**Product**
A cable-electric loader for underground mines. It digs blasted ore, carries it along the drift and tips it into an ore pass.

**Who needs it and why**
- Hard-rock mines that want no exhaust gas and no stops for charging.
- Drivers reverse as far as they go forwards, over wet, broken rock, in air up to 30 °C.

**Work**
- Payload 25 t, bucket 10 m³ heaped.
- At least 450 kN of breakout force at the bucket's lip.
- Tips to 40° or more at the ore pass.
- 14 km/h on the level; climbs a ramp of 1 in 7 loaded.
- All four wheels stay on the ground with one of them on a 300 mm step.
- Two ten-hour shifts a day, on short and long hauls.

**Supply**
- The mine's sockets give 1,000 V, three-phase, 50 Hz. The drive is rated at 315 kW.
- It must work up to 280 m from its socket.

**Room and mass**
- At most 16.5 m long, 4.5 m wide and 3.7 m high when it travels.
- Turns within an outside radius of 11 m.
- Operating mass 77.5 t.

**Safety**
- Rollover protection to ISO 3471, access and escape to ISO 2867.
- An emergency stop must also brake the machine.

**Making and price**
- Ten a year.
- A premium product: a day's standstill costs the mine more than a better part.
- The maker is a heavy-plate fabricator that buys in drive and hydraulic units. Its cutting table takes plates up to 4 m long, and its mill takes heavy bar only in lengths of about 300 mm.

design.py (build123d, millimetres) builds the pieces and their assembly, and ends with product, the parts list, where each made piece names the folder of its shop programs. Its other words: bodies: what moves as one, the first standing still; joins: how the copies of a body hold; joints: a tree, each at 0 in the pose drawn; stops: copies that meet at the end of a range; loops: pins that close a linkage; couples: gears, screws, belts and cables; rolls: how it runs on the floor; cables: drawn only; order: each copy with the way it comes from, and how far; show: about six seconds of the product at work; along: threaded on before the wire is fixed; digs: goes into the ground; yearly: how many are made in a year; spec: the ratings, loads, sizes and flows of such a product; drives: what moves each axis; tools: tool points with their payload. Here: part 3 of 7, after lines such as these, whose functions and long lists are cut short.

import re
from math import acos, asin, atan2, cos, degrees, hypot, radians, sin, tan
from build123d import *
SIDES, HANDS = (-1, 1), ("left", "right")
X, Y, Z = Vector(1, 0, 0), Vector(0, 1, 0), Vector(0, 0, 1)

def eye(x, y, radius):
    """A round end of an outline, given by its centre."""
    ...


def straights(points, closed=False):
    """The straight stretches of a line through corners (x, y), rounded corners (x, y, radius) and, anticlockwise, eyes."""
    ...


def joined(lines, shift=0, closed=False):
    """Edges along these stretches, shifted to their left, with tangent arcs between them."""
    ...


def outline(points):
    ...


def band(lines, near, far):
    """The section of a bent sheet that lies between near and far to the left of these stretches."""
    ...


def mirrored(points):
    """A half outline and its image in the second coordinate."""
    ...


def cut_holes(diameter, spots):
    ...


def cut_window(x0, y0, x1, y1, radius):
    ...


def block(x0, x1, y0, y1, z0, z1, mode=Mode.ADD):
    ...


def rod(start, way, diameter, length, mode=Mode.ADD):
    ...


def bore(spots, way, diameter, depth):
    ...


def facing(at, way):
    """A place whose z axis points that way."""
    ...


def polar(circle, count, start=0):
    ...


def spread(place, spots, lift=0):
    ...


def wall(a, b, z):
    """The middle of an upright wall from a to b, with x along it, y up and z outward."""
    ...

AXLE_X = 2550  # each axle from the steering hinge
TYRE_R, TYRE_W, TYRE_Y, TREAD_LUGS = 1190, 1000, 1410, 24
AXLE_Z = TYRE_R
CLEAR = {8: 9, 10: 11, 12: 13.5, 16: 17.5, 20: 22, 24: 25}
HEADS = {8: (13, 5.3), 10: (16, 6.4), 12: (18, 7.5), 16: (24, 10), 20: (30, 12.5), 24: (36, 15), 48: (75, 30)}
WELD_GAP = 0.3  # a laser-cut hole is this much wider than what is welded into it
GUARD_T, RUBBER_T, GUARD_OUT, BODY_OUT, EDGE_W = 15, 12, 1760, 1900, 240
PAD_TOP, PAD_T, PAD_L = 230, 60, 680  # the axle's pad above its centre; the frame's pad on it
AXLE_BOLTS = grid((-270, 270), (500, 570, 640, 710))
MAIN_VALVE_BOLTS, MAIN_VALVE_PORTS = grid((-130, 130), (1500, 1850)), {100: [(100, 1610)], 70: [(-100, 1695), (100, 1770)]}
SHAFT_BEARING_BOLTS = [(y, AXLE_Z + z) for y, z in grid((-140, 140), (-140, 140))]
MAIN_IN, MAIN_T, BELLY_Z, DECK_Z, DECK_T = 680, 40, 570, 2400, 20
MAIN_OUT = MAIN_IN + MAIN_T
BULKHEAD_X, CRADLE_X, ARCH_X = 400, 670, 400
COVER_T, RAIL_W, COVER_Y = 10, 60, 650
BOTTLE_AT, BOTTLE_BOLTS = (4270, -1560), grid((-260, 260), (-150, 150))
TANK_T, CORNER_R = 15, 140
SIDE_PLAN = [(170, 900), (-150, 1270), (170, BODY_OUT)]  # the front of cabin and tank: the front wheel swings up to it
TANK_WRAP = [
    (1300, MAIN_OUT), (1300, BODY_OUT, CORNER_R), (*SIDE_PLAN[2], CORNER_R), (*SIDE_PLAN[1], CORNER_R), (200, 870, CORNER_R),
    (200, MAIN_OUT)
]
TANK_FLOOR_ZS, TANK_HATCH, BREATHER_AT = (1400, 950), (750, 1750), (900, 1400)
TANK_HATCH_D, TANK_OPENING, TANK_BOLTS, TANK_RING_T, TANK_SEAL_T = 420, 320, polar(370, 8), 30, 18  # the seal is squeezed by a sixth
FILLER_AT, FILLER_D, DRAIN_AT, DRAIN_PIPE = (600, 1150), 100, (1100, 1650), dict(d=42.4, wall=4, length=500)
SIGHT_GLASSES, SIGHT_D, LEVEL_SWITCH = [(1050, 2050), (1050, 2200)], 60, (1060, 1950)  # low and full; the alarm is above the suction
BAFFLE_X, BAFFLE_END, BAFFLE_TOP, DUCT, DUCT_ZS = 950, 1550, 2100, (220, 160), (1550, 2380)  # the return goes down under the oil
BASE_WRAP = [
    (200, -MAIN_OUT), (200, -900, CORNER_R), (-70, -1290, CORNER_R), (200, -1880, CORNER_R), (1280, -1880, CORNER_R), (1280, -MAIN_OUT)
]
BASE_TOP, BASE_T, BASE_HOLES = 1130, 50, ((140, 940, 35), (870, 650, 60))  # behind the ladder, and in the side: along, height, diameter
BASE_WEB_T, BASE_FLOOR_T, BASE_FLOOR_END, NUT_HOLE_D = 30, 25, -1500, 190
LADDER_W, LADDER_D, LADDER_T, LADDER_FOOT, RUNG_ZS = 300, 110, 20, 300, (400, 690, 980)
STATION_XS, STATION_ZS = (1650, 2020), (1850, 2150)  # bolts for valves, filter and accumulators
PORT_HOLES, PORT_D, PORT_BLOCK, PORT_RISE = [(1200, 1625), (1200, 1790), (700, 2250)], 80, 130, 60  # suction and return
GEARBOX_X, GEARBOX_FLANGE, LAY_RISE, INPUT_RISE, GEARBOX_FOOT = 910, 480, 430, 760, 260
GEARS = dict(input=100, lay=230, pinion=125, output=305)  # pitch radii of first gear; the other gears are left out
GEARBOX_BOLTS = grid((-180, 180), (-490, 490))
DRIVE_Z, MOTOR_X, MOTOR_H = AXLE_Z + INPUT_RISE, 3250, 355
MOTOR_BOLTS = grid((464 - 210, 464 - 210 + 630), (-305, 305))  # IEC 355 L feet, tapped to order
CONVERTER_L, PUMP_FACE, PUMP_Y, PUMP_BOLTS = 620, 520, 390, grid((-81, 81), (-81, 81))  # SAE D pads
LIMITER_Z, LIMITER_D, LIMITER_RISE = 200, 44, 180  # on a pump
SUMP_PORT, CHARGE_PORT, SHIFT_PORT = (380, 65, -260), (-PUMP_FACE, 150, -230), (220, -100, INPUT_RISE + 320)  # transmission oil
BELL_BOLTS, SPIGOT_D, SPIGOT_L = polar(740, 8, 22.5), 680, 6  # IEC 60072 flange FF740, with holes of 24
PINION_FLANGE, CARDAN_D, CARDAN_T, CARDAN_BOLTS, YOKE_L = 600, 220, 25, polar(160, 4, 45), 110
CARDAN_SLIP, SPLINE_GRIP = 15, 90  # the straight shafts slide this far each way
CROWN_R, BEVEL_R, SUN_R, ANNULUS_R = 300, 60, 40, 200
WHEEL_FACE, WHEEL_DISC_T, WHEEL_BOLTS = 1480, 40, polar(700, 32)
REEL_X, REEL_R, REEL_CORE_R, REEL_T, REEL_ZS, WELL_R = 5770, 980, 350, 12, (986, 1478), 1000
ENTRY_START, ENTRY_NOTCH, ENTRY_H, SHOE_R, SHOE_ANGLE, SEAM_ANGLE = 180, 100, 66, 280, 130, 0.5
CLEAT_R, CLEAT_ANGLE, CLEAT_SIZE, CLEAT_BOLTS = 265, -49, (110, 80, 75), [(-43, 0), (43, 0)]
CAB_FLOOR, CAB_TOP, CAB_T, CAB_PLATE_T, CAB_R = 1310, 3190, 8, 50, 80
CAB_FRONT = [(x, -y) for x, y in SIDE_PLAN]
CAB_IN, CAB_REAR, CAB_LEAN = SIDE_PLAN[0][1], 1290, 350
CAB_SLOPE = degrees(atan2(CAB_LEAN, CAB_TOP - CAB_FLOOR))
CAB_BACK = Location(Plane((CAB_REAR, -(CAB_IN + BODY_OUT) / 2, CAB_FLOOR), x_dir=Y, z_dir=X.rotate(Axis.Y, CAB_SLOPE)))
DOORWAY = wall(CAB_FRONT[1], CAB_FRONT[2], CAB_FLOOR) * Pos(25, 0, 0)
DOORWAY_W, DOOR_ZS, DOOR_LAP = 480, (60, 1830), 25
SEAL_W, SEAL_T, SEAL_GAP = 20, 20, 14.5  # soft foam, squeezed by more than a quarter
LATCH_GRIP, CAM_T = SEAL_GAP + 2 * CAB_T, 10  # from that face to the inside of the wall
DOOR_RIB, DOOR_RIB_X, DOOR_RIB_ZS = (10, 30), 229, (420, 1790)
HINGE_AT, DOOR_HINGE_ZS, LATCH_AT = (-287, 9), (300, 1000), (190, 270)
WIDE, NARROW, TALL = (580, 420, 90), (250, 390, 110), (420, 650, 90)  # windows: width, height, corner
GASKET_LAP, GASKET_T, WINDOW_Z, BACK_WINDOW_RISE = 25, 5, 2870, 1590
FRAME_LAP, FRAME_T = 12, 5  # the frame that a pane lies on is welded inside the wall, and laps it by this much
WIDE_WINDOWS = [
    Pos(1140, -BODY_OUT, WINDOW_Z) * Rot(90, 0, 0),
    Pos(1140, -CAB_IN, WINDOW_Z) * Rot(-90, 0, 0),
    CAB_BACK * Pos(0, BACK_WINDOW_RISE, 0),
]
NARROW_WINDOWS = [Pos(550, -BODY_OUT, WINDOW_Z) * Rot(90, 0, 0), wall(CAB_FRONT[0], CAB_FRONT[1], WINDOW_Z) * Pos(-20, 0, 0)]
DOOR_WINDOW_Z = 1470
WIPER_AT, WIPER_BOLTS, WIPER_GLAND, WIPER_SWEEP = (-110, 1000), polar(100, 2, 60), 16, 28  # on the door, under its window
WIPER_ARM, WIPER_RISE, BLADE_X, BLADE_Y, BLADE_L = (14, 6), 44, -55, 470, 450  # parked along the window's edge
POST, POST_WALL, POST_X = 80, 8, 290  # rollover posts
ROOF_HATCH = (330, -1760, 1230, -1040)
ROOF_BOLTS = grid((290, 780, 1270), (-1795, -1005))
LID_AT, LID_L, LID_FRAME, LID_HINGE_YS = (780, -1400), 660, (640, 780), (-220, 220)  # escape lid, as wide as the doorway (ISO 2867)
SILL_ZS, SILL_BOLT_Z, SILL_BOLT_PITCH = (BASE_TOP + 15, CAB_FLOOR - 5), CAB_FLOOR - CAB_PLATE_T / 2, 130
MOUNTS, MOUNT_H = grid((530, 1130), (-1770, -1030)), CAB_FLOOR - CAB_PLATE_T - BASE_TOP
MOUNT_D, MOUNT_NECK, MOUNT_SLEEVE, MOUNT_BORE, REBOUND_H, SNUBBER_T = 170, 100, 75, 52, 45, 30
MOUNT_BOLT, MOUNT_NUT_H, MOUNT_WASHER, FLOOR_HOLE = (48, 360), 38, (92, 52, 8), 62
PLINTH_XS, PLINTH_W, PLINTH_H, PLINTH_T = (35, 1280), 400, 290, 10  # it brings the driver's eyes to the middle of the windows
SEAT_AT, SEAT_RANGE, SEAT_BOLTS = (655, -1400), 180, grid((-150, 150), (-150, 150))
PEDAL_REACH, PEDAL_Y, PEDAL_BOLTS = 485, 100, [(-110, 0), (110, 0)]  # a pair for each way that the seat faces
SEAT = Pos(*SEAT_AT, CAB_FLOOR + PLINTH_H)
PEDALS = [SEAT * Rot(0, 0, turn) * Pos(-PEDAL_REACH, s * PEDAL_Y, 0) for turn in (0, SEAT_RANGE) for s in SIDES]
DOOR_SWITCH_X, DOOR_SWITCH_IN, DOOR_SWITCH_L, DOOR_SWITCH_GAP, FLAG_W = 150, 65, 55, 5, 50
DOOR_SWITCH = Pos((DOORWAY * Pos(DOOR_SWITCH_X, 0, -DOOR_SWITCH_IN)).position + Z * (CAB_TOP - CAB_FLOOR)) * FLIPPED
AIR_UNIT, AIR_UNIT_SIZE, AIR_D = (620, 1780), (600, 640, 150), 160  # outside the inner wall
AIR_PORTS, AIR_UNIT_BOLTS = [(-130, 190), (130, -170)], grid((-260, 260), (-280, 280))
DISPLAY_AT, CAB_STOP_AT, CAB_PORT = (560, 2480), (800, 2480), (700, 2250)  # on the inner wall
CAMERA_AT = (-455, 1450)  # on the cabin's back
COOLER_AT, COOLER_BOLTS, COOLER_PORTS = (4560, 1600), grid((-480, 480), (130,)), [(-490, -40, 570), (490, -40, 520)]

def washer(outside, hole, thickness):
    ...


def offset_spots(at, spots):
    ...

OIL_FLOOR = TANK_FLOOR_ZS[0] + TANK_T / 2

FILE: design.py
def make_tank_shell():
    hatch = TANK_HATCH[0], BODY_OUT, TANK_HATCH[1]
    with BuildPart() as shell:
        extrude(Pos(0, 0, BELLY_Z) * band(straights(TANK_WRAP), 0, TANK_T), amount=DECK_Z - BELLY_Z, dir=Z)
        bore([hatch], -Y, TANK_OPENING, TANK_T)
        bore([(x, BODY_OUT, z) for x, z in SIGHT_GLASSES], -Y, SIGHT_D + WELD_GAP, TANK_T)
        bore([(hatch[0] + x, BODY_OUT, hatch[2] + z) for x, z in TANK_BOLTS], -Y, CLEAR[12], TANK_T)
    return shell.part


def tank_plate(holes):
    lines = straights(TANK_WRAP)
    with BuildPart() as plate:
        with BuildSketch():
            rim = joined(lines, TANK_T)
            add(Face(Wire([*rim, Edge.make_line(rim[-1] @ 1, rim[0] @ 0)])))
            for d, at in holes.items():
                cut_holes(d, [at])
        extrude(amount=TANK_T / 2, both=True)
    return plate.part


def make_tank_top():
    return tank_plate({24: BREATHER_AT, FILLER_D + WELD_GAP: FILLER_AT})


def make_tank_floor():
    return tank_plate({DRAIN_PIPE["d"] + WELD_GAP: DRAIN_AT})


def make_tank_hatch():
    with BuildPart() as hatch:
        with BuildSketch():
            Circle(TANK_HATCH_D / 2)
            cut_holes(CLEAR[12], TANK_BOLTS)
        extrude(amount=COVER_T)
    return hatch.part


def make_tank_ring():
    """Seal-welded inside the opening: it is the seal's seat, and its blind holes keep the bolts out of the oil."""
    with BuildPart() as ring:
        with BuildSketch():
            Circle(TANK_HATCH_D / 2)
            Circle(TANK_OPENING / 2 - 25, mode=Mode.SUBTRACT)
        extrude(amount=-TANK_RING_T)
        bore([(x, y, 0) for x, y in TANK_BOLTS], -Z, 12, 23)
    return ring.part


def make_tank_seal():
    return washer(TANK_OPENING - WELD_GAP, TANK_OPENING - 40, TANK_SEAL_T)


def tank_port(valve):
    """Welded over a hole in the tank's wall, at z = 0; its hose leaves along x."""
    with BuildPart() as port:
        block(-PORT_BLOCK / 2, PORT_BLOCK / 2, -PORT_BLOCK / 2, PORT_BLOCK / 2, 0, PORT_RISE + 50)
        if valve:  # the lever of its butterfly, which locks open; the disc is not drawn
            rod((-PORT_BLOCK / 2, 0, 25), -X, 30, 25)
            block(-PORT_BLOCK / 2 - 25, -PORT_BLOCK / 2 - 13, -10, 10, 25, PORT_RISE + 50)
        bore([(0, 0, 0)], Z, PORT_D, PORT_RISE + 40)
        bore([(0, 0, PORT_RISE)], X, 76, PORT_BLOCK)
    return port.part


def make_tank_baffle():
    with BuildPart() as baffle:
        with BuildSketch(Plane.YZ):
            add(outline([(MAIN_OUT, OIL_FLOOR), (BAFFLE_END, OIL_FLOOR), (BAFFLE_END, BAFFLE_TOP, 60), (MAIN_OUT, BAFFLE_TOP)]))
        extrude(amount=CAB_T / 2, both=True)
    return baffle.part


def make_return_duct():
    """Stands on the tank's wall at y = 0; its open top lets air out."""
    half, depth = DUCT[0] / 2, DUCT[1]
    path = [(half, 0), (half, depth, 3 * CAB_T), (-half, depth, 3 * CAB_T), (-half, 0)]
    with BuildPart() as duct:
        extrude(band(straights(path), 0, CAB_T), amount=DUCT_ZS[1] - DUCT_ZS[0], dir=Z)
    return duct.part


def make_drain_pipe():
    return washer(DRAIN_PIPE["d"], DRAIN_PIPE["d"] - 2 * DRAIN_PIPE["wall"], DRAIN_PIPE["length"])


def make_drain_valve():
    """Shut, and plugged below."""
    with BuildPart() as valve:
        with BuildSketch(Plane.XZ):
            add(outline([(0, 0), (0, -150), (20, -150), (20, -130), (26, -130), (26, -100), (36, -95), (36, -40), (22, -30), (22, 0)]))
        revolve(axis=Axis.Z)
        rod((0, 0, -68), -Y, 20, 65)
        block(-140, 0, -65, -59, -78, -58)
    return valve.part


def make_filler_neck():
    with BuildPart() as neck:
        with BuildSketch(Plane.XZ):
            r = FILLER_D / 2
            add(outline([(0, -150), (r - 8, -150), (r - 8, -TANK_T), (r, -TANK_T), (r, 35), (r + 12, 35), (r + 12, 70, 10), (0, 70)]))
        revolve(axis=Axis.Z)
    return neck.part


def make_sight_glass():
    with BuildPart() as glass:
        with BuildSketch(Plane.XZ):
            r = SIGHT_D / 2
            add(outline([(0, -TANK_T), (r, -TANK_T), (r, 0), (r + 10, 0), (r + 10, 10), (r - 5, 10), (r - 5, 4), (0, 4)]))
        revolve(axis=Axis.Z)
    return glass.part


def make_level_switch():
    with BuildPart() as switch:
        with BuildSketch(Plane.XZ):
            add(outline([(0, -80), (5, -80), (5, -20), (8, -20), (8, 0), (15, 0), (15, 60), (0, 60)]))
        revolve(axis=Axis.Z)
    return switch.part


BASE_LAMP = (380, 930)


def make_cabin_base():
    with BuildPart() as base:
        extrude(Pos(0, 0, BELLY_Z) * band(straights(BASE_WRAP), 0, TANK_T), amount=BASE_TOP - BASE_T - BELLY_Z, dir=Z)
        bore([(BASE_LAMP[0] + x, BASE_WRAP[3][1], BASE_LAMP[1]) for x in (0, 40)], Y, CLEAR[12], TANK_T)  # for the lamp's bolt and lead
        for face, (x, z, d) in zip((wall(*BASE_WRAP[2:4], 0), facing((0, BASE_WRAP[3][1], 0), -Y)), BASE_HOLES):
            bore([(face * Pos(x, z, 0)).position], -Plane(face).z_dir, d, TANK_T)
    return base.part


def make_base_web():
    """Its tip rises over the skid, and is coped for the lamp's bolt and lead."""
    tip, top = BASE_WRAP[3][1] + TANK_T, BASE_TOP - BASE_T
    with BuildPart() as web:
        with BuildSketch(Plane.YZ):
            add(outline([(-MAIN_OUT, BELLY_Z), (-MAIN_OUT, top), (tip, top), (tip, BELLY_Z + 130), (BASE_FLOOR_END - 50, BELLY_Z)]))
            with Locations((tip, BASE_LAMP[1])):
                SlotOverall(220, 90, mode=Mode.SUBTRACT)
        extrude(amount=BASE_WEB_T / 2, both=True)
    return web.part


def make_base_floor():
    """The inner mounts' nuts are reached through it, and the outer ones past its end."""
    front, back = BULKHEAD_X + BASE_WEB_T / 2, BASE_WRAP[4][0] - TANK_T
    with BuildPart() as floor:
        with BuildSketch():
            add(outline([(front, BASE_FLOOR_END), (back, BASE_FLOOR_END), (back, -MAIN_OUT), (front, -MAIN_OUT)]))
            cut_holes(NUT_HOLE_D, MOUNTS[1::2])
        extrude(amount=BASE_FLOOR_T / 2, both=True)
    return floor.part


def make_base_top():
    with BuildPart() as top:
        with BuildSketch():
            add(outline(BASE_WRAP))
            cut_holes(MOUNT_NECK + 2, MOUNTS)
            cut_holes(PORT_D, [(1130, -800)])
        extrude(amount=BASE_T / 2, both=True)
    return top.part


def make_base_skid():
    with BuildPart() as skid:
        with BuildSketch(Plane.XZ):
            add(outline([(-330, -130, 15), (330, -130, 15), (170, 0), (170, 100), (-170, 100), (-170, 0)]))
        extrude(amount=DECK_T / 2, both=True)
    return skid.part


def make_ladder_rail():
    with BuildPart() as rail:
        with BuildSketch(Plane.YZ):
            add(outline([
                (LADDER_FOOT, 0), (BASE_TOP - DECK_T, 0), (BASE_TOP - DECK_T, 50), (RUNG_ZS[-1] + 30, LADDER_D, 40),
                (LADDER_FOOT, LADDER_D, 40)
            ]))
        extrude(amount=LADDER_T / 2, both=True)
    return rail.part


def make_ladder_rung():
    with BuildPart() as rung:
        with BuildSketch(Plane.XZ):
            Rectangle(LADDER_W - LADDER_T, LADDER_D - 30)
            with GridLocations(60, 0, 4, 1):
                Circle(15, mode=Mode.SUBTRACT)
        extrude(amount=COVER_T / 2, both=True)
    return rung.part


# ---------------------------------------------------------------- cabin


FLOOR_SEATS = [*spread(SEAT, SEAT_BOLTS), *(seat for pedal in PEDALS for seat in spread(pedal, PEDAL_BOLTS))]
SILL_WALLS = [*zip(CAB_FRONT, [*CAB_FRONT[1:], (CAB_REAR, -BODY_OUT)], (3, 5, 8))]  # each with its number of bolts
SILL_SEATS = [wall(a, b, SILL_BOLT_Z) * Pos((k - (n - 1) / 2) * SILL_BOLT_PITCH, 0, 0) for a, b, n in SILL_WALLS for k in range(n)]


def cab_plan(rear):
    return [CAB_FRONT[0], (*CAB_FRONT[1], CAB_R), (*CAB_FRONT[2], CAB_R), (rear, -BODY_OUT)]


def window_openings(places, size):
    with BuildSketch(*(Plane(place) for place in places)) as panes:
        RectangleRounded(*size)
    return panes.sketch


def make_cabin_shell():
    """Front, door wall and outer side, rolled in one piece."""
    with BuildPart() as shell:
        extrude(Pos(0, 0, CAB_FLOOR) * band(straights(cab_plan(CAB_REAR + CAB_LEAN)), 0, CAB_T), amount=CAB_TOP - CAB_FLOOR, dir=Z)
        split(bisect_by=Plane(CAB_BACK), keep=Keep.BOTTOM)
        extrude(window_openings(WIDE_WINDOWS[:1], WIDE), amount=-CAB_T, mode=Mode.SUBTRACT)
        extrude(window_openings(NARROW_WINDOWS, NARROW), amount=-CAB_T, mode=Mode.SUBTRACT)
        extrude(
            window_openings([DOORWAY * Pos(0, sum(DOOR_ZS) / 2)], (DOORWAY_W, DOOR_ZS[1] - DOOR_ZS[0], 60)), amount=-CAB_T,
            mode=Mode.SUBTRACT
        )
    return shell.part


def make_cabin_inner_wall():
    front = CAB_FRONT[0][0] + CAB_T * sin(atan2(SIDE_PLAN[1][1] - CAB_IN, SIDE_PLAN[0][0] - SIDE_PLAN[1][0]))  # meets the shell's inner edge
    with BuildPart() as plate:
        with BuildSketch(Plane.XZ):
            add(outline([(front, CAB_FLOOR), (CAB_REAR, CAB_FLOOR), (CAB_REAR + CAB_LEAN, CAB_TOP), (front, CAB_TOP)]))
            with Locations((WIDE_WINDOWS[1].position.X, WINDOW_Z)):
                RectangleRounded(*WIDE, mode=Mode.SUBTRACT)
            cut_holes(CLEAR[12], [DISPLAY_AT, *offset_spots(AIR_UNIT, AIR_UNIT_BOLTS)])
            cut_holes(AIR_D, offset_spots(AIR_UNIT, AIR_PORTS))
            cut_holes(12, [CAB_STOP_AT])
            cut_holes(PORT_D, [CAB_PORT])
        extrude(amount=CAB_T / 2, both=True)
    return plate.part


def make_cabin_back():
    half, height = (BODY_OUT - CAB_IN) / 2 - CAB_T, hypot(CAB_LEAN, CAB_TOP - CAB_FLOOR) - CAB_T * tan(radians(CAB_SLOPE))
    with BuildPart() as plate:
        with BuildSketch():
            add(outline([(-half, 0), (half, 0), (half, height), (-half, height)]))
            with Locations((0, BACK_WINDOW_RISE)):
                RectangleRounded(*WIDE, mode=Mode.SUBTRACT)
            cut_holes(12, [CAMERA_AT])
        extrude(amount=-CAB_T)
    return plate.part


def make_cabin_floor():
    with BuildPart() as floor:
        with BuildSketch():
            add(outline([*cab_plan(CAB_REAR), (CAB_REAR, -CAB_IN)]))
            cut_holes(FLOOR_HOLE, MOUNTS)
        extrude(amount=CAB_PLATE_T / 2, both=True)
        with Locations(*(Pos(0, 0, -SILL_BOLT_Z) * seat for seat in SILL_SEATS)):
            Hole(10 / 2, 24)
    return floor.part


def make_cabin_sill():
    """A skirt over the mounts, bolted to the floor's edge."""
    with BuildPart() as sill:
        extrude(Pos(0, 0, SILL_ZS[0]) * band(straights(cab_plan(CAB_REAR)), -CAB_T, 0), amount=SILL_ZS[1] - SILL_ZS[0], dir=Z)
        with Locations(*(seat * Pos(0, 0, CAB_T) for seat in SILL_SEATS)):
            Hole(CLEAR[10] / 2, CAB_T)
    return sill.part


def make_seat_plinth():
    half, (start, end) = PLINTH_W / 2, PLINTH_XS
    path = [(half, -PLINTH_H), (half, 0, 3 * PLINTH_T), (-half, 0, 3 * PLINTH_T), (-half, -PLINTH_H)]
    with BuildPart() as plinth:
        extrude(Plane.YZ.offset(start - SEAT_AT[0]) * band(straights(path), 0, PLINTH_T), amount=end - start, dir=X)
        bore([seat.position - SEAT.position for seat in FLOOR_SEATS], -Z, 12, PLINTH_T)
    return plinth.part


def make_cabin_roof():
    with BuildPart() as roof:
        with BuildSketch():
            add(outline([*cab_plan(CAB_REAR + CAB_LEAN), (CAB_REAR + CAB_LEAN, -CAB_IN)]))
            cut_window(*ROOF_HATCH, 60)
            cut_holes(12, [*ROOF_BOLTS, (DOOR_SWITCH.position.X, DOOR_SWITCH.position.Y)])
        extrude(amount=DECK_T / 2, both=True)
    return roof.part


def make_roof_hatch():
    x0, y0, x1, y1 = ROOF_HATCH
    with BuildPart() as hatch:
        with BuildSketch():
            add(outline([
                (x0 - 170, y0 - 70, 60), (x1 + 80, y0 - 70, 60), (x1 + 80, y1 + 70, 60), (x0 - 170, y1 + 70, 60), (-30, -1290, 100)
            ]))
            cut_holes(CLEAR[12], ROOF_BOLTS)
            with Locations(LID_AT):
                RectangleRounded(LID_FRAME[1] - 70, LID_FRAME[0] - 70, 40, mode=Mode.SUBTRACT)
        extrude(amount=DECK_T / 2, both=True)
    return hatch.part


def make_lid_frame():
    with BuildPart() as frame:
        with BuildSketch():
            RectangleRounded(*LID_FRAME, 70)
            RectangleRounded(DOORWAY_W, LID_L, 60, mode=Mode.SUBTRACT)
        extrude(amount=-CAB_T)
    return frame.part


def make_escape_lid():
    """On the door's hinges and latch, whose inside lever frees it."""
    with BuildPart() as lid:
        with BuildSketch():
            RectangleRounded(DOORWAY_W + 2 * DOOR_LAP, LID_L + 2 * DOOR_LAP, 70)
            cut_holes(32 + WELD_GAP, [(LATCH_AT[0], 0)])
        extrude(amount=-CAB_T)
    return lid.part


def make_lid_seal():
    return flat_frame(DOORWAY_W + 2 * DOOR_LAP, LID_L + 2 * DOOR_LAP, 70, SEAL_W, SEAL_T)


def cabin_post(lean):
    length = (CAB_TOP - CAB_FLOOR) / cos(radians(lean))
    with BuildPart() as post:
        with BuildSketch(Plane.XY.offset(-POST)):
            RectangleRounded(POST, POST, 2 * POST_WALL)
            RectangleRounded(POST - 2 * POST_WALL, POST - 2 * POST_WALL, POST_WALL, mode=Mode.SUBTRACT)
        extrude(amount=length + 2 * POST)
        level = Z.rotate(Axis.Y, -lean)
        split(bisect_by=Plane((0, 0, 0), z_dir=level), keep=Keep.TOP)
        split(bisect_by=Plane((0, 0, length), z_dir=level), keep=Keep.BOTTOM)
    return post.part


def make_front_post():
    return cabin_post(0)


def make_rear_post():
    return cabin_post(CAB_SLOPE)


def make_lamp_bracket():
    """Stands out from a corner of the roof; the lamp hangs under it."""
    with BuildPart() as bracket:
        with BuildSketch():
            add(outline([(0, -70), (260, -70, 30), (260, 70, 30), (0, 70)]))
            cut_holes(CLEAR[12], [(190, 0)])
        extrude(amount=COVER_T)
    return bracket.part


def make_door():
    width, (bottom, top) = DOORWAY_W + 2 * DOOR_LAP, DOOR_ZS
    with BuildPart() as door:
        with BuildSketch():
            with Locations((0, (bottom + top) / 2)):
                RectangleRounded(width, top - bottom + 2 * DOOR_LAP, 70)
            with Locations((0, DOOR_WINDOW_Z)):
                RectangleRounded(*TALL, mode=Mode.SUBTRACT)
            cut_holes(32 + WELD_GAP, [LATCH_AT])
            cut_holes(WIPER_GLAND + 1, [WIPER_AT])
            cut_holes(8, offset_spots(WIPER_AT, WIPER_BOLTS))
        extrude(amount=-CAB_T)
    return door.part


def make_wiper_motor():
    """Foot, worm gear and motor; its gland goes through the door."""
    with BuildPart() as motor:
        with BuildSketch():
            SlotCenterPoint((0, 0), WIPER_BOLTS[0], 30)
            cut_holes(CLEAR[8], WIPER_BOLTS)
        extrude(amount=8)
        rod((0, 0, 0), Z, 70, 40)
        rod((0, 0, 20), X, 36, 190)
        rod((0, 0, 0), -Z, WIPER_GLAND, 20)
        bore([(0, 0, 40)], -Z, 12.2, 30)
    return motor.part


def make_wiper_arm():
    with BuildPart() as arm:
        rod((0, 0, 10.5), Z, 12, 30)
        rod((0, 0, 40.5), Z, 30, 14)
        path = straights([(0, 0), (BLADE_X, 130, 60), (BLADE_X, BLADE_Y + 15)])
        extrude(Pos(0, 0, WIPER_RISE) * band(path, -WIPER_ARM[0] / 2, WIPER_ARM[0] / 2), amount=WIPER_ARM[1], dir=Z)
    return arm.part


def make_wiper_blade():
    """Its clip grips the arm's end."""
    width, depth = WIPER_ARM
    with BuildPart() as blade:
        block(-5, 5, -BLADE_L / 2, BLADE_L / 2, 0, 22)
        block(-10, 10, -15, 20, 22, WIPER_RISE + depth + 3)
        block(-width / 2, width / 2, -15, 15, WIPER_RISE, WIPER_RISE + depth, Mode.SUBTRACT)
    return blade.part


def make_door_flag():
    reach = SEAL_GAP + DOOR_SWITCH_IN + FLAG_W / 2
    with BuildPart() as flag:
        with BuildSketch(Plane.XZ):
            add(outline([(-FLAG_W / 2, 0), (-FLAG_W / 2, -reach, 12), (FLAG_W / 2, -reach, 12), (FLAG_W / 2, 0)]))
        extrude(amount=CAB_T)
    return flag.part


def make_door_rib():
    length = DOOR_RIB_ZS[1] - DOOR_RIB_ZS[0]
    with BuildPart() as rib:
        with BuildSketch(Plane.YZ):
            add(outline([(0, 0), (40, -DOOR_RIB[1], 20), (length - 40, -DOOR_RIB[1], 20), (length, 0)]))
        extrude(amount=DOOR_RIB[0] / 2, both=True)
    return rib.part


def flat_frame(width, height, radius, border, thickness):
    """A frame of this outer size about the origin."""
    with BuildPart() as frame:
        with BuildSketch():
            RectangleRounded(width, height, radius)
            RectangleRounded(width - 2 * border, height - 2 * border, radius - border, mode=Mode.SUBTRACT)
        extrude(amount=thickness)
    return frame.part


def make_door_seal():
    return flat_frame(DOORWAY_W + 2 * DOOR_LAP, DOOR_ZS[1] - DOOR_ZS[0] + 2 * DOOR_LAP, 70, SEAL_W, SEAL_T)


def make_hinge_pin_half():
    """Weld-on hinge, along y; its finger stops the door at a right angle, where its detent holds it."""
    with BuildPart() as half:
        rod((0, -70, 0), Y, 32, 70)
        rod((0, 0, 0), Y, 16, 50)
        block(-12, 12, -70, 0, -HINGE_AT[1] - SEAL_GAP - CAB_T, 0)
        block(-20, 0, -40, -2, 0, 40)
        block(-20, 0, -2, 60, 18, 40)
    return half.part


def make_hinge_socket_half():
    with BuildPart() as half:
        rod((0, 0.5, 0), Y, 32, 70)
        block(0, 60, 0.5, 70.5, -HINGE_AT[1], 0)
        bore([(0, 0, 0)], Y, 16.2, 55)
    return half.part


def make_latch_case():
    with BuildPart() as case:
        rod((0, 0, 0), Z, 70, 10)
        rod((0, 0, 0), -Z, 32, LATCH_GRIP - 0.5)
        bore([(0, 0, 10)], -Z, 22.2, LATCH_GRIP + 10)
    return case.part


SPINDLE_END = 0.5 - LATCH_GRIP - CAM_T

def make_latch_handle():
    with BuildPart() as handle:
        rod((0, 0, 30), -Z, 22, 30 + LATCH_GRIP)
        rod((0, 0, 10.5), Z, 40, 30)
        with BuildSketch(Plane.XY.offset(26)):
            with Locations(Rot(0, 0, 140) * Pos(60, 0)):
                SlotOverall(150, 26)
        extrude(amount=14)
        block(-7, 7, -7, 7, SPINDLE_END, -LATCH_GRIP)
        bore([(0, 0, SPINDLE_END)], Z, 8, 20)
    return handle.part


def make_latch_cam():
    """Its ramps draw the door on to the seal; its lever opens the door from inside."""
    with BuildPart() as cam:
        extrude(Plane.YZ.offset(30) * outline([(10, 0), (-10, 0), (-35, -7), (-35, -CAM_T), (35, -CAM_T), (35, -7)]), amount=50, dir=X)
        block(0, 30, -16, 16, -CAM_T, 0)
        rod((0, 0, 0), -Z, 152, CAM_T, Mode.INTERSECT)
        rod((0, 0, 0), -Z, 40, CAM_T)
        lever = [(-17, -3), (-17, -CAM_T), (-35, -32), (-110, -32), (-110, -22), (-41, -22), (-26, -3)]
        extrude(Plane.YZ * outline(lever), amount=9, both=True)
        block(-7.15, 7.15, -7.15, 7.15, -CAM_T, 0, Mode.SUBTRACT)
    return cam.part


def pane(size):
    with BuildPart() as glass:
        with BuildSketch():
            RectangleRounded(size[0] - 4, size[1] - 4, size[2] - 2)
        extrude(amount=-CAB_T)
    return glass.part


def gasket(size):
    with BuildPart() as frame:
        with BuildSketch():
            RectangleRounded(size[0] + 2 * GASKET_LAP, size[1] + 2 * GASKET_LAP, size[2] + GASKET_LAP)
            RectangleRounded(size[0] - 2 * GASKET_LAP, size[1] - 2 * GASKET_LAP, size[2] - GASKET_LAP, mode=Mode.SUBTRACT)
        extrude(amount=GASKET_T)
    return frame.part


def window_frame(size):
    return flat_frame(size[0] + 2 * FRAME_LAP, size[1] + 2 * FRAME_LAP, size[2] + FRAME_LAP, FRAME_LAP + GASKET_LAP, FRAME_T)


def make_wide_frame():
    return window_frame(WIDE)


def make_narrow_frame():
    return window_frame(NARROW)


def make_door_frame():
    return window_frame(TALL)


def make_wide_gasket():
    return gasket(WIDE)


def make_narrow_gasket():
    return gasket(NARROW)


def make_door_gasket():
    return gasket(TALL)


def make_cabin_mount():
    """The cushion that carries, with its neck in the base's top at z = 0, and the steel sleeve that the bolt clamps."""
    r, neck, sleeve, ri, foot = MOUNT_D / 2, MOUNT_NECK / 2, MOUNT_SLEEVE / 2, MOUNT_BORE / 2, -BASE_T - REBOUND_H
    with BuildPart() as mount:
        with BuildSketch(Plane.XZ):
            add(outline([
                (ri, foot), (sleeve, foot), (sleeve, 2 - BASE_T), (neck, 2 - BASE_T), (neck, 0), (r, 0), (r, 25), (r - 12, MOUNT_H / 2),
                (r, MOUNT_H - 25), (r, MOUNT_H), (ri, MOUNT_H)
            ]))
        revolve(axis=Axis.Z)
    return mount.part


def make_snubber_washer():
    return washer(MOUNT_D, MOUNT_BORE, SNUBBER_T)


def make_mount_nut():
    with BuildPart() as nut:
        with BuildSketch():
            RegularPolygon(HEADS[MOUNT_BOLT[0]][0] / 2, 6, major_radius=False)
            Circle(MOUNT_BOLT[0] / 2, mode=Mode.SUBTRACT)
        extrude(amount=MOUNT_NUT_H)
    return nut.part


def make_air_conditioner():
    """Its back is z = 0, and y is up: it draws fresh air through a filter below, and blows the condenser's air out on top."""
    width, height, depth = AIR_UNIT_SIZE
    with BuildPart() as unit:
        with BuildSketch():
            RectangleRounded(width, height, 15)
        extrude(amount=depth)
        with Locations(*((x, s * height / 2, depth / 2) for x in range(-240, 241, 40) for s in SIDES)):
            Box(22, 30, depth - 40, mode=Mode.SUBTRACT)
        bore([(-x, y, 0) for x, y in AIR_PORTS], Z, AIR_D, 40)
        bore([(x, y, 0) for x, y in AIR_UNIT_BOLTS], Z, 12, 25)
    return unit.part


def make_door_switch():
    with BuildPart() as switch:
        with BuildSketch(Plane.XZ):
            add(outline([(0, -15), (6, -15), (6, 0), (20, 0), (20, DOOR_SWITCH_L, 5), (0, DOOR_SWITCH_L)]))
        revolve(axis=Axis.Z)
    return switch.part


def make_seat_base():
    with BuildPart() as base:
        with BuildSketch():
            RectangleRounded(360, 360, 30)
            cut_holes(CLEAR[12], SEAT_BOLTS)
        extrude(amount=15)
        rod((0, 0, 15), Z, 200, 260)
        block(-120, 120, -35, -10, 235, 270)  # its ends stop the swivel
        bore([(0, 0, 275)], -Z, 100.2, 150)
    return base.part


JOYSTICKS = [(-190, s * 280, 700) for s in SIDES]


def make_seat():
    with BuildPart() as seat:
        with BuildSketch(Plane.XZ):
            add(outline([(-260, 360, 30), (270, 360, 30), (340, 1250, 40), (230, 1250, 40), (150, 490, 50), (-260, 500, 50)]))
        extrude(amount=230, both=True)
        rod((0, 0, 275.5), Z, 240, 90)
        rod((0, 0, 130), Z, 100, 150)
        block(102, 118, -10, 10, 245, 280)
        for s in SIDES:
            block(-250, 240, s * 225, s * 325, 630, 700)
        bore(JOYSTICKS, -Z, 20, 30)
    return seat.part


def make_joystick():
    with BuildPart() as stick:
        with BuildSketch(Plane.XZ):
            add(outline([(0, -20), (10, -20), (10, 0), (40, 0), (14, 60), (14, 80), (24, 100), (24, 180, 20), (0, 180)]))
        revolve(axis=Axis.Z)
    return stick.part


def make_pedal():
    with BuildPart() as pedal:
        with BuildSketch():
            RectangleRounded(260, 90, 12)
            cut_holes(CLEAR[12], PEDAL_BOLTS)
        extrude(amount=15)
        extrude(Plane.XZ * outline([(80, 15), (80, 35), (-75, 150), (-85, 135), (-20, 15)]), amount=42, both=True)
    return pedal.part


def make_display():
    with BuildPart() as display:
        with BuildSketch():
            RectangleRounded(220, 150, 15)
        extrude(amount=50)
        block(-78, 78, -45, 45, 48, 50, Mode.SUBTRACT)
        bore([(0, 0, 0)], Z, 12, 25)
    return display.part


# ---------------------------------------------------------------- wheels


def make_tyre():
    half = TYRE_W / 2
    skin = [(495, 300), (495, 406), (600, 406), (600, 452), (680, half - 8, 120), (880, half, 500), (1135, half - 41), (1163, half - 70)]
    skin += [(TYRE_R - 6, 250), (TYRE_R, 120)]  # the crown
    carcass = [(1060, 260), (990, 380), (800, 430), (600, 330)]  # the air chamber
    with BuildPart() as tyre:
        revolve(outline([*mirrored(skin), *((r, -y) for r, y in reversed(carcass)), *carcass]), Axis.Y)
        with BuildSketch() as groove:
            add(outline([(TYRE_R + 10, 150), (TYRE_R + 10, half + 10), (1000, half + 10), (1080, half - 90), (1110, 250)]))
        with BuildPart(mode=Mode.PRIVATE) as cutter:
            extrude(groove.sketch, amount=30, both=True)
        with Locations(*(Rot(0, (k + flip / 360) * 360 / TREAD_LUGS, 0) * Rot(flip, 0, 0) for k in range(TREAD_LUGS) for flip in (0, 180))):
            add(cutter.part, mode=Mode.SUBTRACT)
    return tyre.part


def make_rim():
    """Base of a five-piece 32.00/4.0-39 rim, with its disc; +y is outward."""
    face = WHEEL_FACE - TYRE_Y
    with BuildPart() as rim:
        revolve(outline([
            (262, face), (465, face), (465, -445), (590, -445), (600, -435), (600, -406), (495, -406), (495, 425), (470, 425), (470, 450),
            (455, 465), (428, 465), (420, 457), (420, 400), (465, 340), (465, face + WHEEL_DISC_T), (262, face + WHEEL_DISC_T),
        ]), Axis.Y)
        bore([(x, face, z) for x, z in WHEEL_BOLTS], Y, 26, WHEEL_DISC_T)
    return rim.part


def make_side_ring():
    with BuildPart() as ring:
        revolve(outline([
            (495, 406), (600, 406), (600, 440), (588, 452), (560, 452), (545, 432), (530, 432), (525, 458), (495, 458)
        ]), Axis.Y)
        with Locations(Rot(0, 205, 0), Rot(0, 25, 0)):
            with Locations((530, 462, 0)):
                Box(60, 30, 150)  # driver keys
    return ring.part


def make_lock_ring():
    with BuildPart() as ring:
        revolve(outline([(470, 425), (495, 425), (495, 452), (484, 468), (470, 468)]), Axis.Y)
    return ring.part


# ---------------------------------------------------------------- axle, along y, with its pinion toward +x

WHEEL_BEARING, CARRIER_BEARING, PINION_BEARING = (260, 400, 90), (160, 280, 50), (110, 200, 45)
WHEEL_BEARING_YS, CARRIER_BEARING_Y, PINION_BEARING_XS = (1010, 1450), 300, (350, 460)
BRAKE_Y, BRAKE_DISCS, BRAKE_PITCH, SUN_YS = 1020, 6, 22, (1600, 1710)


def make_axle_housing():
    outside = [
        (0, -1560), (130, -1560), (130, -920), (345, -920), (345, -1165), (262, -1165), (262, -1200), (390, -1200), (390, -880),
        (190, -880), (190, -440), (390, -235), (420, -150)
    ]
    inside = [(0, -1560), (45.1, -1560), (45.1, -1500), (60, -1500), (60, -325), (140, -325), (140, -275), (250, -275), (385, -150)]
    with BuildPart() as housing:
        revolve(outline(mirrored(outside)), Axis.Y)
        for s in SIDES:
            block(-200, 200, s * 380, s * 880, -200, 200)
            block(-330, 330, s * 450, s * 780, PAD_TOP - 50, PAD_TOP)
            bore([(x, s * y, PAD_TOP) for x, y in AXLE_BOLTS], -Z, 26, 50)
        revolve(outline([(250, 0), (490, 0), (490, 125), (400, 190), (250, 230)]), Axis.X)
        revolve(outline(mirrored(inside)), Axis.Y, mode=Mode.SUBTRACT)
        rod((PINION_BEARING_XS[0] - 25, 0, 0), X, PINION_BEARING[1] + 40, 80)
        bore([(0, 0, 0)], X, PINION_BEARING[1], 483)
        bore([(0, 0, 0)], X, PINION_BEARING[0] + 1, 490)
    return housing.part


def roller_bearing(size):
    """Rings and the band of rollers between them; the inner ring runs free by 0.1."""
    ri, ro, half = size[0] / 2 + 0.05, size[1] / 2, size[2] / 2
    ring = (ro - ri) / 4
    with BuildPart() as bearing:
        revolve(Plane.XZ * outline(mirrored([
            (ri, -half), (ri + ring, -half), (ri + ring, -half * 0.7), (ro - ring, -half * 0.7), (ro - ring, -half), (ro, -half)
        ])), Axis.Z)
    return bearing.part


def make_wheel_bearing():
    ri, ro, half = WHEEL_BEARING[0] / 2, WHEEL_BEARING[1] / 2 - 0.05, WHEEL_BEARING[2] / 2
    with BuildPart() as bearing:
        revolve(Plane.XZ * outline([
            (ri, -half), (ri + 14, -half), (ri + 15, 12 - half), (ro - 26, 8 - half), (ro - 26, -half), (ro, -half),
            (ro, half), (ro - 10, half), (ro - 11, half - 12), (ri + 28, half - 8), (ri + 28, half), (ri, half),
        ]), Axis.Z)
    return bearing.part


def flange_on(x, way, tapped=False):
    """A cardan flange whose face lies at x and looks that way along the shaft."""
    # cross serrations carry the torque; the face is drawn flat
    rod((x, 0, 0), X * -way, CARDAN_D, CARDAN_T)
    bore([(x, y, z) for y, z in CARDAN_BOLTS], X * -way, 16 if tapped else CLEAR[16], CARDAN_T)


def make_axle_pinion():
    with BuildPart() as pinion:
        revolve(outline([
            (210, 0), (210, 0.7 * BEVEL_R - 0.5), (CROWN_R, BEVEL_R - 0.5), (CROWN_R + 5, PINION_BEARING[0] / 2),
            (PINION_FLANGE - 5, PINION_BEARING[0] / 2), (PINION_FLANGE - 5, 0)
        ]), Axis.X)
        flange_on(PINION_FLANGE, 1)
    return pinion.part


def make_differential():
    """Crown wheel and the case of the self-locking differential."""
    journal = CARRIER_BEARING[0] / 2
    with BuildPart() as case:
        revolve(outline([
            (45, -324), (journal, -324), (journal, -274), (120, -274), (120, -190), (180, -130), (CROWN_R, -130), (CROWN_R, -BEVEL_R),
            (210, -0.7 * BEVEL_R), (180, -0.7 * BEVEL_R), (180, 130), (120, 190), (120, 274), (journal, 274), (journal, 324), (45, 324),
        ]), Axis.Y)
    return case.part


def make_half_shaft():
    with BuildPart() as shaft:
        revolve(outline([
            (0, 40), (45, 40), (45, 1480), (55, 1480), (55, 1499.5), (45, 1499.5), (45, 1560.5), (55, 1560.5), (55, 1580),
            (SUN_R - 0.5, 1580), (SUN_R - 0.5, SUN_YS[1]), (0, SUN_YS[1])
        ]), Axis.Y)
    return shaft.part


def make_wheel_hub():
    """Hub with its planet carrier and three planets."""
    seat, planet = WHEEL_BEARING[1] / 2, (ANNULUS_R - SUN_R) / 2
    with BuildPart() as hub:
        revolve(outline([
            (seat, 960), (250, 960), (250, 1230), (300, 1300), (300, 1430), (410, 1430), (410, WHEEL_FACE), (260, WHEEL_FACE),
            (260, 1778), (248, 1790), (215, 1790), (205, 1815), (135, 1815), (130, 1830), (40, 1830), (40, 1840), (0, 1840), (0, 1740),
            (235, 1740), (235, 1520), (seat, 1520),
            (seat, WHEEL_BEARING_YS[1] - 45.5), (170, WHEEL_BEARING_YS[1] - 45.5), (170, WHEEL_BEARING_YS[0] + 45.5),
            (seat, WHEEL_BEARING_YS[0] + 45.5),
        ]), Axis.Y)
        for x, z in polar(2 * (SUN_R + planet), 3):
            rod((x, SUN_YS[0], z), Y, 2 * planet - 1, SUN_YS[1] - SUN_YS[0])
            rod((x, SUN_YS[1], z), Y, 70, 35)
        bore([(x, WHEEL_FACE, z) for x, z in WHEEL_BOLTS], -Y, 24, 50)
    return hub.part


def make_ring_gear():
    with BuildPart() as ring:
        revolve(outline([
            (130, 1495), (165, 1495), (165, 1560), (230, 1560), (230, SUN_YS[1]), (ANNULUS_R, SUN_YS[1]), (ANNULUS_R, 1590), (130, 1590)
        ]), Axis.Y)
    return ring.part


def comb(root, back, tip, first, count, thick):
    """Half the section of a pack of discs on their spline."""
    ys = [first + k * BRAKE_PITCH for k in range(count)]
    teeth = [p for y in ys for p in ((back, y), (tip, y), (tip, y + thick), (back, y + thick))]
    return outline([(root, ys[0]), *teeth[1:-1], (root, ys[-1] + thick)])


def make_brake_discs():
    with BuildPart() as discs:
        revolve(comb(250, 256, 333, BRAKE_Y + 11, BRAKE_DISCS, 10), Axis.Y)
    return discs.part


def make_brake_plates():
    with BuildPart() as plates:
        revolve(comb(345, 337, 262, BRAKE_Y, BRAKE_DISCS + 1, 10), Axis.Y)
    return plates.part


def make_brake_piston():
    """Twelve springs press it on the pack; oil draws it back."""
    with BuildPart() as piston:
        revolve(outline([(262, 975), (345, 975), (345, BRAKE_Y), (262, BRAKE_Y)]), Axis.Y)
        for x, z in polar(606, 12):
            rod((x, 920, z), Y, 60, 55)
    return piston.part


def make_face_seal():
    with BuildPart() as seal:
        revolve(outline([(250.2, 1167), (262, 1167), (262, 1200), (280, 1200), (280, 1215), (250.2, 1215)]), Axis.Y)
    return seal.part


# ---------------------------------------------------------------- cardan shafts, along x

EAR = (62, 92, 38)  # inner and outer face, radius


def yoke(x, way, axis):
    """Two ears about a cross at x, which reach to a disc that lies that way."""
    for s in SIDES:
        rod(Vector(x, 0, 0) + axis * (s * EAR[0]), axis * s, 2 * EAR[2], EAR[1] - EAR[0])
        spans = [(s * EAR[0], s * EAR[1]), (-EAR[2], EAR[2])]
        block(x, x + way * (YOKE_L - CARDAN_T), *(spans[0] + spans[1] if axis == Y else spans[1] + spans[0]))


def cross(x, d):
    for axis in (Y, Z):
        rod(Vector(x, 0, 0) - axis * EAR[1], axis, d, 2 * EAR[1])
        rod(Vector(x, 0, 0) - axis * (EAR[0] - 0.2), axis, d + 12, 2 * EAR[0] - 0.4)


def cardan_joint(face, way):
    """Flange, cross and both yokes of a shaft that runs straight."""
    centre = face - way * YOKE_L
    flange_on(face, way, tapped=True)
    yoke(centre, way, Y)
    cross(centre, 44)
    yoke(centre, -way, Z)
    rod((centre - way * (YOKE_L - CARDAN_T), 0, 0), X * -way, 200, CARDAN_T)


def spline(start, length, mode=Mode.ADD):
    """Along x; it is drawn as a hexagon."""
    section = Plane.YZ.offset(start) * outline(polar((90 + 0.1 * (mode != Mode.ADD)) / cos(radians(30)), 6))
    extrude(section, amount=length, dir=X, mode=mode)


def slip_end():
    """The end of a shaft at x = 0, whose spline slides in the tube."""
    with BuildPart() as end:
        cardan_joint(0, -1)
        spline(2 * YOKE_L, CARDAN_SLIP + SPLINE_GRIP)
    return end.part


def cardan_shaft(length, journal=0):
    """The rest of that shaft, up to x = length."""
    start = 2 * YOKE_L + CARDAN_SLIP
    with BuildPart() as shaft:
        rod((start, 0, 0), X, 140, length - start - (journal or 2 * YOKE_L))
        if journal:
            rod((length - journal, 0, 0), X, 100, journal - 5)
            flange_on(length, 1, tapped=True)
        else:
            cardan_joint(length, 1)
        spline(start, SPLINE_GRIP + CARDAN_SLIP, Mode.SUBTRACT)
    return shaft.part


GEARBOX_FRONT, GEARBOX_REAR = GEARBOX_X - GEARBOX_FLANGE, GEARBOX_X + GEARBOX_FLANGE
UPPER_CARDAN_L = MOTOR_X - CONVERTER_L - GEARBOX_REAR
REAR_CARDAN_L, FRONT_CARDAN_L = (AXLE_X - PINION_FLANGE - face for face in (GEARBOX_REAR, GEARBOX_FRONT))


def make_upper_cardan():
    return cardan_shaft(UPPER_CARDAN_L)


def make_rear_cardan():
    return cardan_shaft(REAR_CARDAN_L)


def make_front_cardan():
    return cardan_shaft(FRONT_CARDAN_L, journal=191)


def make_shaft_bearing():
    """Flanged housing of the front shaft's support bearing; it stands on z = 0."""
    with BuildPart() as housing:
        with BuildSketch():
            RectangleRounded(330, 330, 25)
            cut_holes(CLEAR[16], [(y, z - AXLE_Z) for y, z in SHAFT_BEARING_BOLTS])
        extrude(amount=25)
        rod((0, 0, 0), Z, 240, 100)
        bore([(0, 0, 0)], Z, 100.1, 100)
    return housing.part


def make_flange_yoke():
    with BuildPart() as part:
        flange_on(YOKE_L, 1)
        yoke(0, 1, Y)
        bore([(0, -EAR[1], 0)], Y, 44.1, 2 * EAR[1])
    return part.part


def make_cardan_cross():
    with BuildPart() as part:
        cross(0, 44)
    return part.part


def slip_yoke(female):
    """Half of the hinge cardan's sliding middle."""
    with BuildPart() as part:
        yoke(0, -1, Z)
        bore([(0, 0, -EAR[1])], Z, 44.1, 2 * EAR[1])
        rod((CARDAN_T - YOKE_L, 0, 0), -X, 200, CARDAN_T)
        if female:
            rod((-YOKE_L, 0, 0), -X, 140, 320)
        spline(-YOKE_L - 370, 370, Mode.SUBTRACT if female else Mode.ADD)
    return part.part


def make_cardan_sleeve():
    return slip_yoke(True)


def make_cardan_spline():
    return slip_yoke(False)


# ---------------------------------------------------------------- gearbox, converter and motor, along x


def make_gearbox_case():
    def section(wall):
        return Plane.YZ * outline([
            eye(0, 0, 340 - wall), (340 - wall, LAY_RISE + 150, 200), eye(0, INPUT_RISE, 250 - wall), (wall - 340, LAY_RISE + 150, 200)
        ])

    with BuildPart() as case:
        extrude(section(0), amount=350, both=True)
        block(-250, 250, -560, 560, GEARBOX_FOOT, GEARBOX_FOOT + 40)
        block(-220, 220, -150, 150, INPUT_RISE + 180, INPUT_RISE + 420)  # shift valves
        for z in (0, LAY_RISE, INPUT_RISE):
            rod((-375, 0, z), X, 240, 750)
        block(345, SUMP_PORT[0] + 30, -15, SUMP_PORT[1], SUMP_PORT[2] - 45, SUMP_PORT[2] + 45)  # elbow on the sump's strainer
        extrude(section(25), amount=320, both=True, mode=Mode.SUBTRACT)
        bore([(-375, 0, 0)], X, 110.1, 750)
        bore([(-360, 0, LAY_RISE)], X, 100.1, 720)
        bore([(-360, 0, INPUT_RISE)], X, 90.1, 735)
        bore([(x, y, GEARBOX_FOOT) for x, y in GEARBOX_BOLTS], Z, 26, 40)
    return case.part


def make_gearbox_input():
    with BuildPart() as shaft:
        rod((-359, 0, 0), X, 90, 359 + GEARBOX_FLANGE - 5)
        rod((200, 0, 0), X, 2 * GEARS["input"] - 0.5, 119)
        for x in (-170, 0):
            rod((x, 0, 0), X, 300, 150)  # forward and reverse clutches
        flange_on(GEARBOX_FLANGE, 1)
    return shaft.part


def make_gearbox_layshaft():
    with BuildPart() as shaft:
        rod((-359, 0, 0), X, 100, 718)
        rod((200, 0, 0), X, 2 * GEARS["lay"] - 0.5, 119)
        rod((-319, 0, 0), X, 2 * GEARS["pinion"] - 0.5, 119)
        for x in (-170, 0):
            rod((x, 0, 0), X, 340, 150)  # speed clutches
    return shaft.part


def make_gearbox_output():
    with BuildPart() as shaft:
        rod((5 - GEARBOX_FLANGE, 0, 0), X, 110, 2 * GEARBOX_FLANGE - 10)
        rod((-319, 0, 0), X, 2 * GEARS["output"] - 0.5, 119)
        rod((280, 0, 0), X, 160, 39)
        for way in SIDES:
            flange_on(way * GEARBOX_FLANGE, way, tapped=way < 0)
    return shaft.part


def make_converter_case():
    """From the motor's flange at x = 0 forward; two pump pads at its front."""
    with BuildPart() as case:
        revolve(outline([(0, 0), (0, 400), (-35, 400), (-35, 310), (-400, 310, 40), (-420, 150), (-535, 130), (-535, 0)]), Axis.X)
        with BuildSketch(Plane.YZ.offset(-410)):
            SlotOverall(2 * PUMP_Y + 340, 340)
        extrude(amount=410 - PUMP_FACE)
        rod(CHARGE_PORT, X, 150, PUMP_FACE - 410)  # charge pump
        bore([(0, 0, 0)], -X, 580, 385)
        bore([(0, 0, 0)], -X, 90.1, 535)
        bore([(0, 0, 0)], -X, SPIGOT_D + 0.06, SPIGOT_L + 1)
        bore([(0, y, z) for y, z in BELL_BOLTS], -X, 20, 35)
        bore([(-PUMP_FACE, s * PUMP_Y, 0) for s in SIDES], X, 152.4, 14)
        bore([(-PUMP_FACE, s * PUMP_Y + y, z) for s in SIDES for y, z in PUMP_BOLTS], X, 20, 35)
    return case.part


def make_impeller():
    seat = 50.02  # it runs in the converter's own bearings, and slides on to the motor's keyed shaft
    with BuildPart() as impeller:
        revolve(outline([
            (-20, seat), (-20, 90), (-140, 90), (-140, 275, 110), (-255, 275), (-255, 255), (-200, 255), (-160, 205), (-160, 110),
            (-255, 110),
            (-255, 0), (-210, 0), (-210, seat)
        ]), Axis.X)
        block(-210, -20, -14, 14, 40, 56.4, Mode.SUBTRACT)
    return impeller.part


def make_turbine():
    """Drawn locked up, lying on the impeller; it slips as the machine starts and digs."""
    with BuildPart() as turbine:
        revolve(outline([
            (-255, 0), (-255, 110), (-350, 110), (-350, 205), (-310, 255), (-255, 255), (-255, 275), (-370, 275, 110), (-370, 80),
            (-384.8, 80), (-384.8, 45), (5 - CONVERTER_L, 45), (5 - CONVERTER_L, 0),
        ]), Axis.X)
        flange_on(-CONVERTER_L, -1)
    return turbine.part


MOTOR_BEARING, MOTOR_BEARING_XS = (100, 215, 47), (60, 1140)  # 6320


def make_motor_frame():
    with BuildPart() as frame:
        revolve(outline([(0, 0), (0, 400), (30, 400), (30, 320), (110, 345), (1180, 345), (1180, 350), (1430, 350, 15), (1430, 0)]), Axis.X)
        with Locations(*(Rot(a, 0, 0) * Pos(645, 0, 365) for a in range(-120, 121, 12) if not 40 < a < 110)):
            Box(1030, 14, 50)
        for s in SIDES:
            block(170, 970, s * 220, s * 365, -MOTOR_H, -200)
        block(750, 1150, -600, -300, -60, 330)  # terminal box
        bore([(100, 0, 0)], X, 640, 870)  # the stator stands on this shoulder
        bore([(100, 0, 0)], X, 620, 1000)
        bore([(1180, 0, 0)], X, 680, 242)
        bore([(x - 23.5, 0, 0) for x in MOTOR_BEARING_XS], X, MOTOR_BEARING[1], MOTOR_BEARING[2])
        bore([(0, 0, 0)], X, 104, 1200)
        bore([(1420, y, z) for y, z in [*polar(440, 12), *polar(220, 6)]], X, 70, 10)
        bore([(0, y, z) for y, z in BELL_BOLTS], X, 24, 30)
        rod((0, 0, 0), -X, SPIGOT_D, SPIGOT_L)
        bore([(0, 0, 0)], -X, SPIGOT_D - 60, SPIGOT_L)
        bore([(x, y, -MOTOR_H) for x, y in MOTOR_BOLTS], Z, 24, 50)
    return frame.part


def make_motor_stator():
    with BuildPart() as stator:
        revolve(outline([
            (230, 215), (970, 215), (970, 230), (1060, 230), (1080, 250), (1080, 285), (1060, 305), (970, 305), (970, 320),
            (230, 320), (230, 305), (140, 305), (120, 285), (120, 250), (140, 230), (230, 230),
        ]), Axis.X)
    return stator.part


def make_motor_rotor():
    with BuildPart() as rotor:
        revolve(outline([
            (-210, 0), (-210, 50), (84, 50), (84, 51), (101, 51), (101, 65), (200, 65), (200, 195), (230, 195), (230, 213.5), (970, 213.5),
            (970, 195), (1000, 195), (1000, 65),
            (1099, 65), (1099, 50), (1220, 50), (1220, 300), (1232, 300), (1232, 80), (1330, 80), (1330, 0),
        ]), Axis.X)
        with Locations(*(Rot(a, 0, 0) * Pos(1280, 0, 185) for a in range(0, 360, 45))):
            Box(100, 8, 220)  # fan
        block(-200, -30, -14, 14, 40, 56)  # key 28 x 16
    return rotor.part


def make_pump():
    """Piston pump on an SAE D pad at z = 0."""
    with BuildPart() as pump:
        with BuildSketch():
            RectangleRounded(205, 205, 20)
            cut_holes(CLEAR[20], PUMP_BOLTS)
        extrude(amount=25)
        rod((0, 0, 0), -Z, 152.3, 12)
        rod((0, 0, 25), Z, 150, 95)
        with BuildSketch(Plane.XY.offset(120)):
            RectangleRounded(240, 240, 60)
        extrude(amount=280)
        block(-50, 50, -170, 170, 270, 390)  # ports and regulator
        rod((0, 0, LIMITER_Z), -Y, LIMITER_D, LIMITER_RISE)  # solenoid of the torque limiter
    return pump.part


# ---------------------------------------------------------------- hydraulics


def make_main_valve():
    """Boom and bucket spools with their load-holding valves; its back is x = 0."""
    with BuildPart() as valve:
        block(-260, 0, -165, 165, 1460, 1890)
        for y in (-100, 0, 100):
            rod((-110, y, 1400), Z, 70, 560)
        bore([(0, y, z) for y, z in MAIN_VALVE_BOLTS], -X, 16, 35)
    return valve.part


def wall_bracket():
    """The bar by which a unit is bolted to a main plate at y = 0."""
    block(-50, 50, -40, 0, STATION_ZS[0] - 40, STATION_ZS[1] + 40)
    bore([(0, 0, z) for z in STATION_ZS], -Y, 16, 32)


def make_steering_valve():
    with BuildPart() as valve:
        block(-140, 140, -200, -40, 1800, 2200)
        for z in (1870, 2000, 2130):
            rod((-190, -120, z), X, 60, 380)
        wall_bracket()
    return valve.part


def make_oil_filter():
    with BuildPart() as bowl:
        revolve(
            Pos(0, -140) * Plane.XZ.location * outline([(0, 1680), (90, 1680, 40), (90, 2130), (105, 2130), (105, 2260), (0, 2260)]),
            Axis((0, -140, 0), Z)
        )
        block(-50, 50, -100, -40, 2130, 2190)
        wall_bracket()
    return bowl.part


def make_accumulator():
    with BuildPart() as bottle:
        revolve(
            Pos(0, -150) * Plane.XZ.location * outline([
                (0, 1700), (35, 1700), (35, 1760), (112, 1760, 70), (112, 2290, 70), (25, 2290), (25, 2330), (0, 2330)
            ]),
            Axis((0, -150, 0), Z)
        )
        for z in STATION_ZS:
            rod((0, -150, z + 5), Z, 240, 30)
        block(-45, 45, -195, -105, 2295, 2345)  # relief, shut-off and drain valves
        wall_bracket()
    return bottle.part


def make_cooler():
    """Oil cooler with two fans behind it; its core faces +y."""
    with BuildPart() as cooler:
        block(-530, 530, -40, 90, 0, 620)
        block(-530, 530, -40, 160, 0, 15)
        with Locations(*((0, 85, z) for z in range(70, 600, 40))):
            Box(900, 12, 16, mode=Mode.SUBTRACT)
        for x in (-260, 260):
            rod((x, -40, 320), -Y, 480, 110)
            bore([(x, -150, 320)], Y, 440, 60)
            rod((x, -40, 320), -Y, 160, 170)
        bore([(x, y, 0) for x, y in COOLER_BOLTS], Z, CLEAR[16], 15)
    return cooler.part


def make_breather():
    with BuildPart() as breather:
        with BuildSketch(Plane.XZ):
            add(outline([(0, -14), (12, -14), (12, 0), (30, 0), (30, 30), (60, 30), (60, 120, 25), (0, 120)]))
        revolve(axis=Axis.Z)
    return breather.part


def make_extinguisher():
    with BuildPart() as bottle:
        revolve(
            Pos(0, 0, 140) * outline([
                (-560, 0), (-560, 45), (-470, 45), (-470, 25), (-420, 25), (-420, 115, 80), (440, 115, 80), (440, 0)
            ]),
            Axis((0, 0, 140), X)
        )
        for x in (-260, 260):
            rod((x - 25, 0, 140), X, 242, 50)
            block(x - 25, x + 25, -80, 80, 0, 60)
            block(x - 25, x + 25, -175, 175, 0, 10)
        block(-545, -485, -30, 30, 140, 260)  # release valve
        bore([(x, y, 0) for x, y in BOTTLE_BOLTS], Z, CLEAR[12], 10)
    return bottle.part


# ---------------------------------------------------------------- cable reel


CLEAT = Rot(0, 0, CLEAT_ANGLE) * Pos(CLEAT_R, 0, 0)
SHOE_CENTRE = Rot(0, 0, ENTRY_START) * Pos(REEL_CORE_R - SHOE_R, 0, 0)
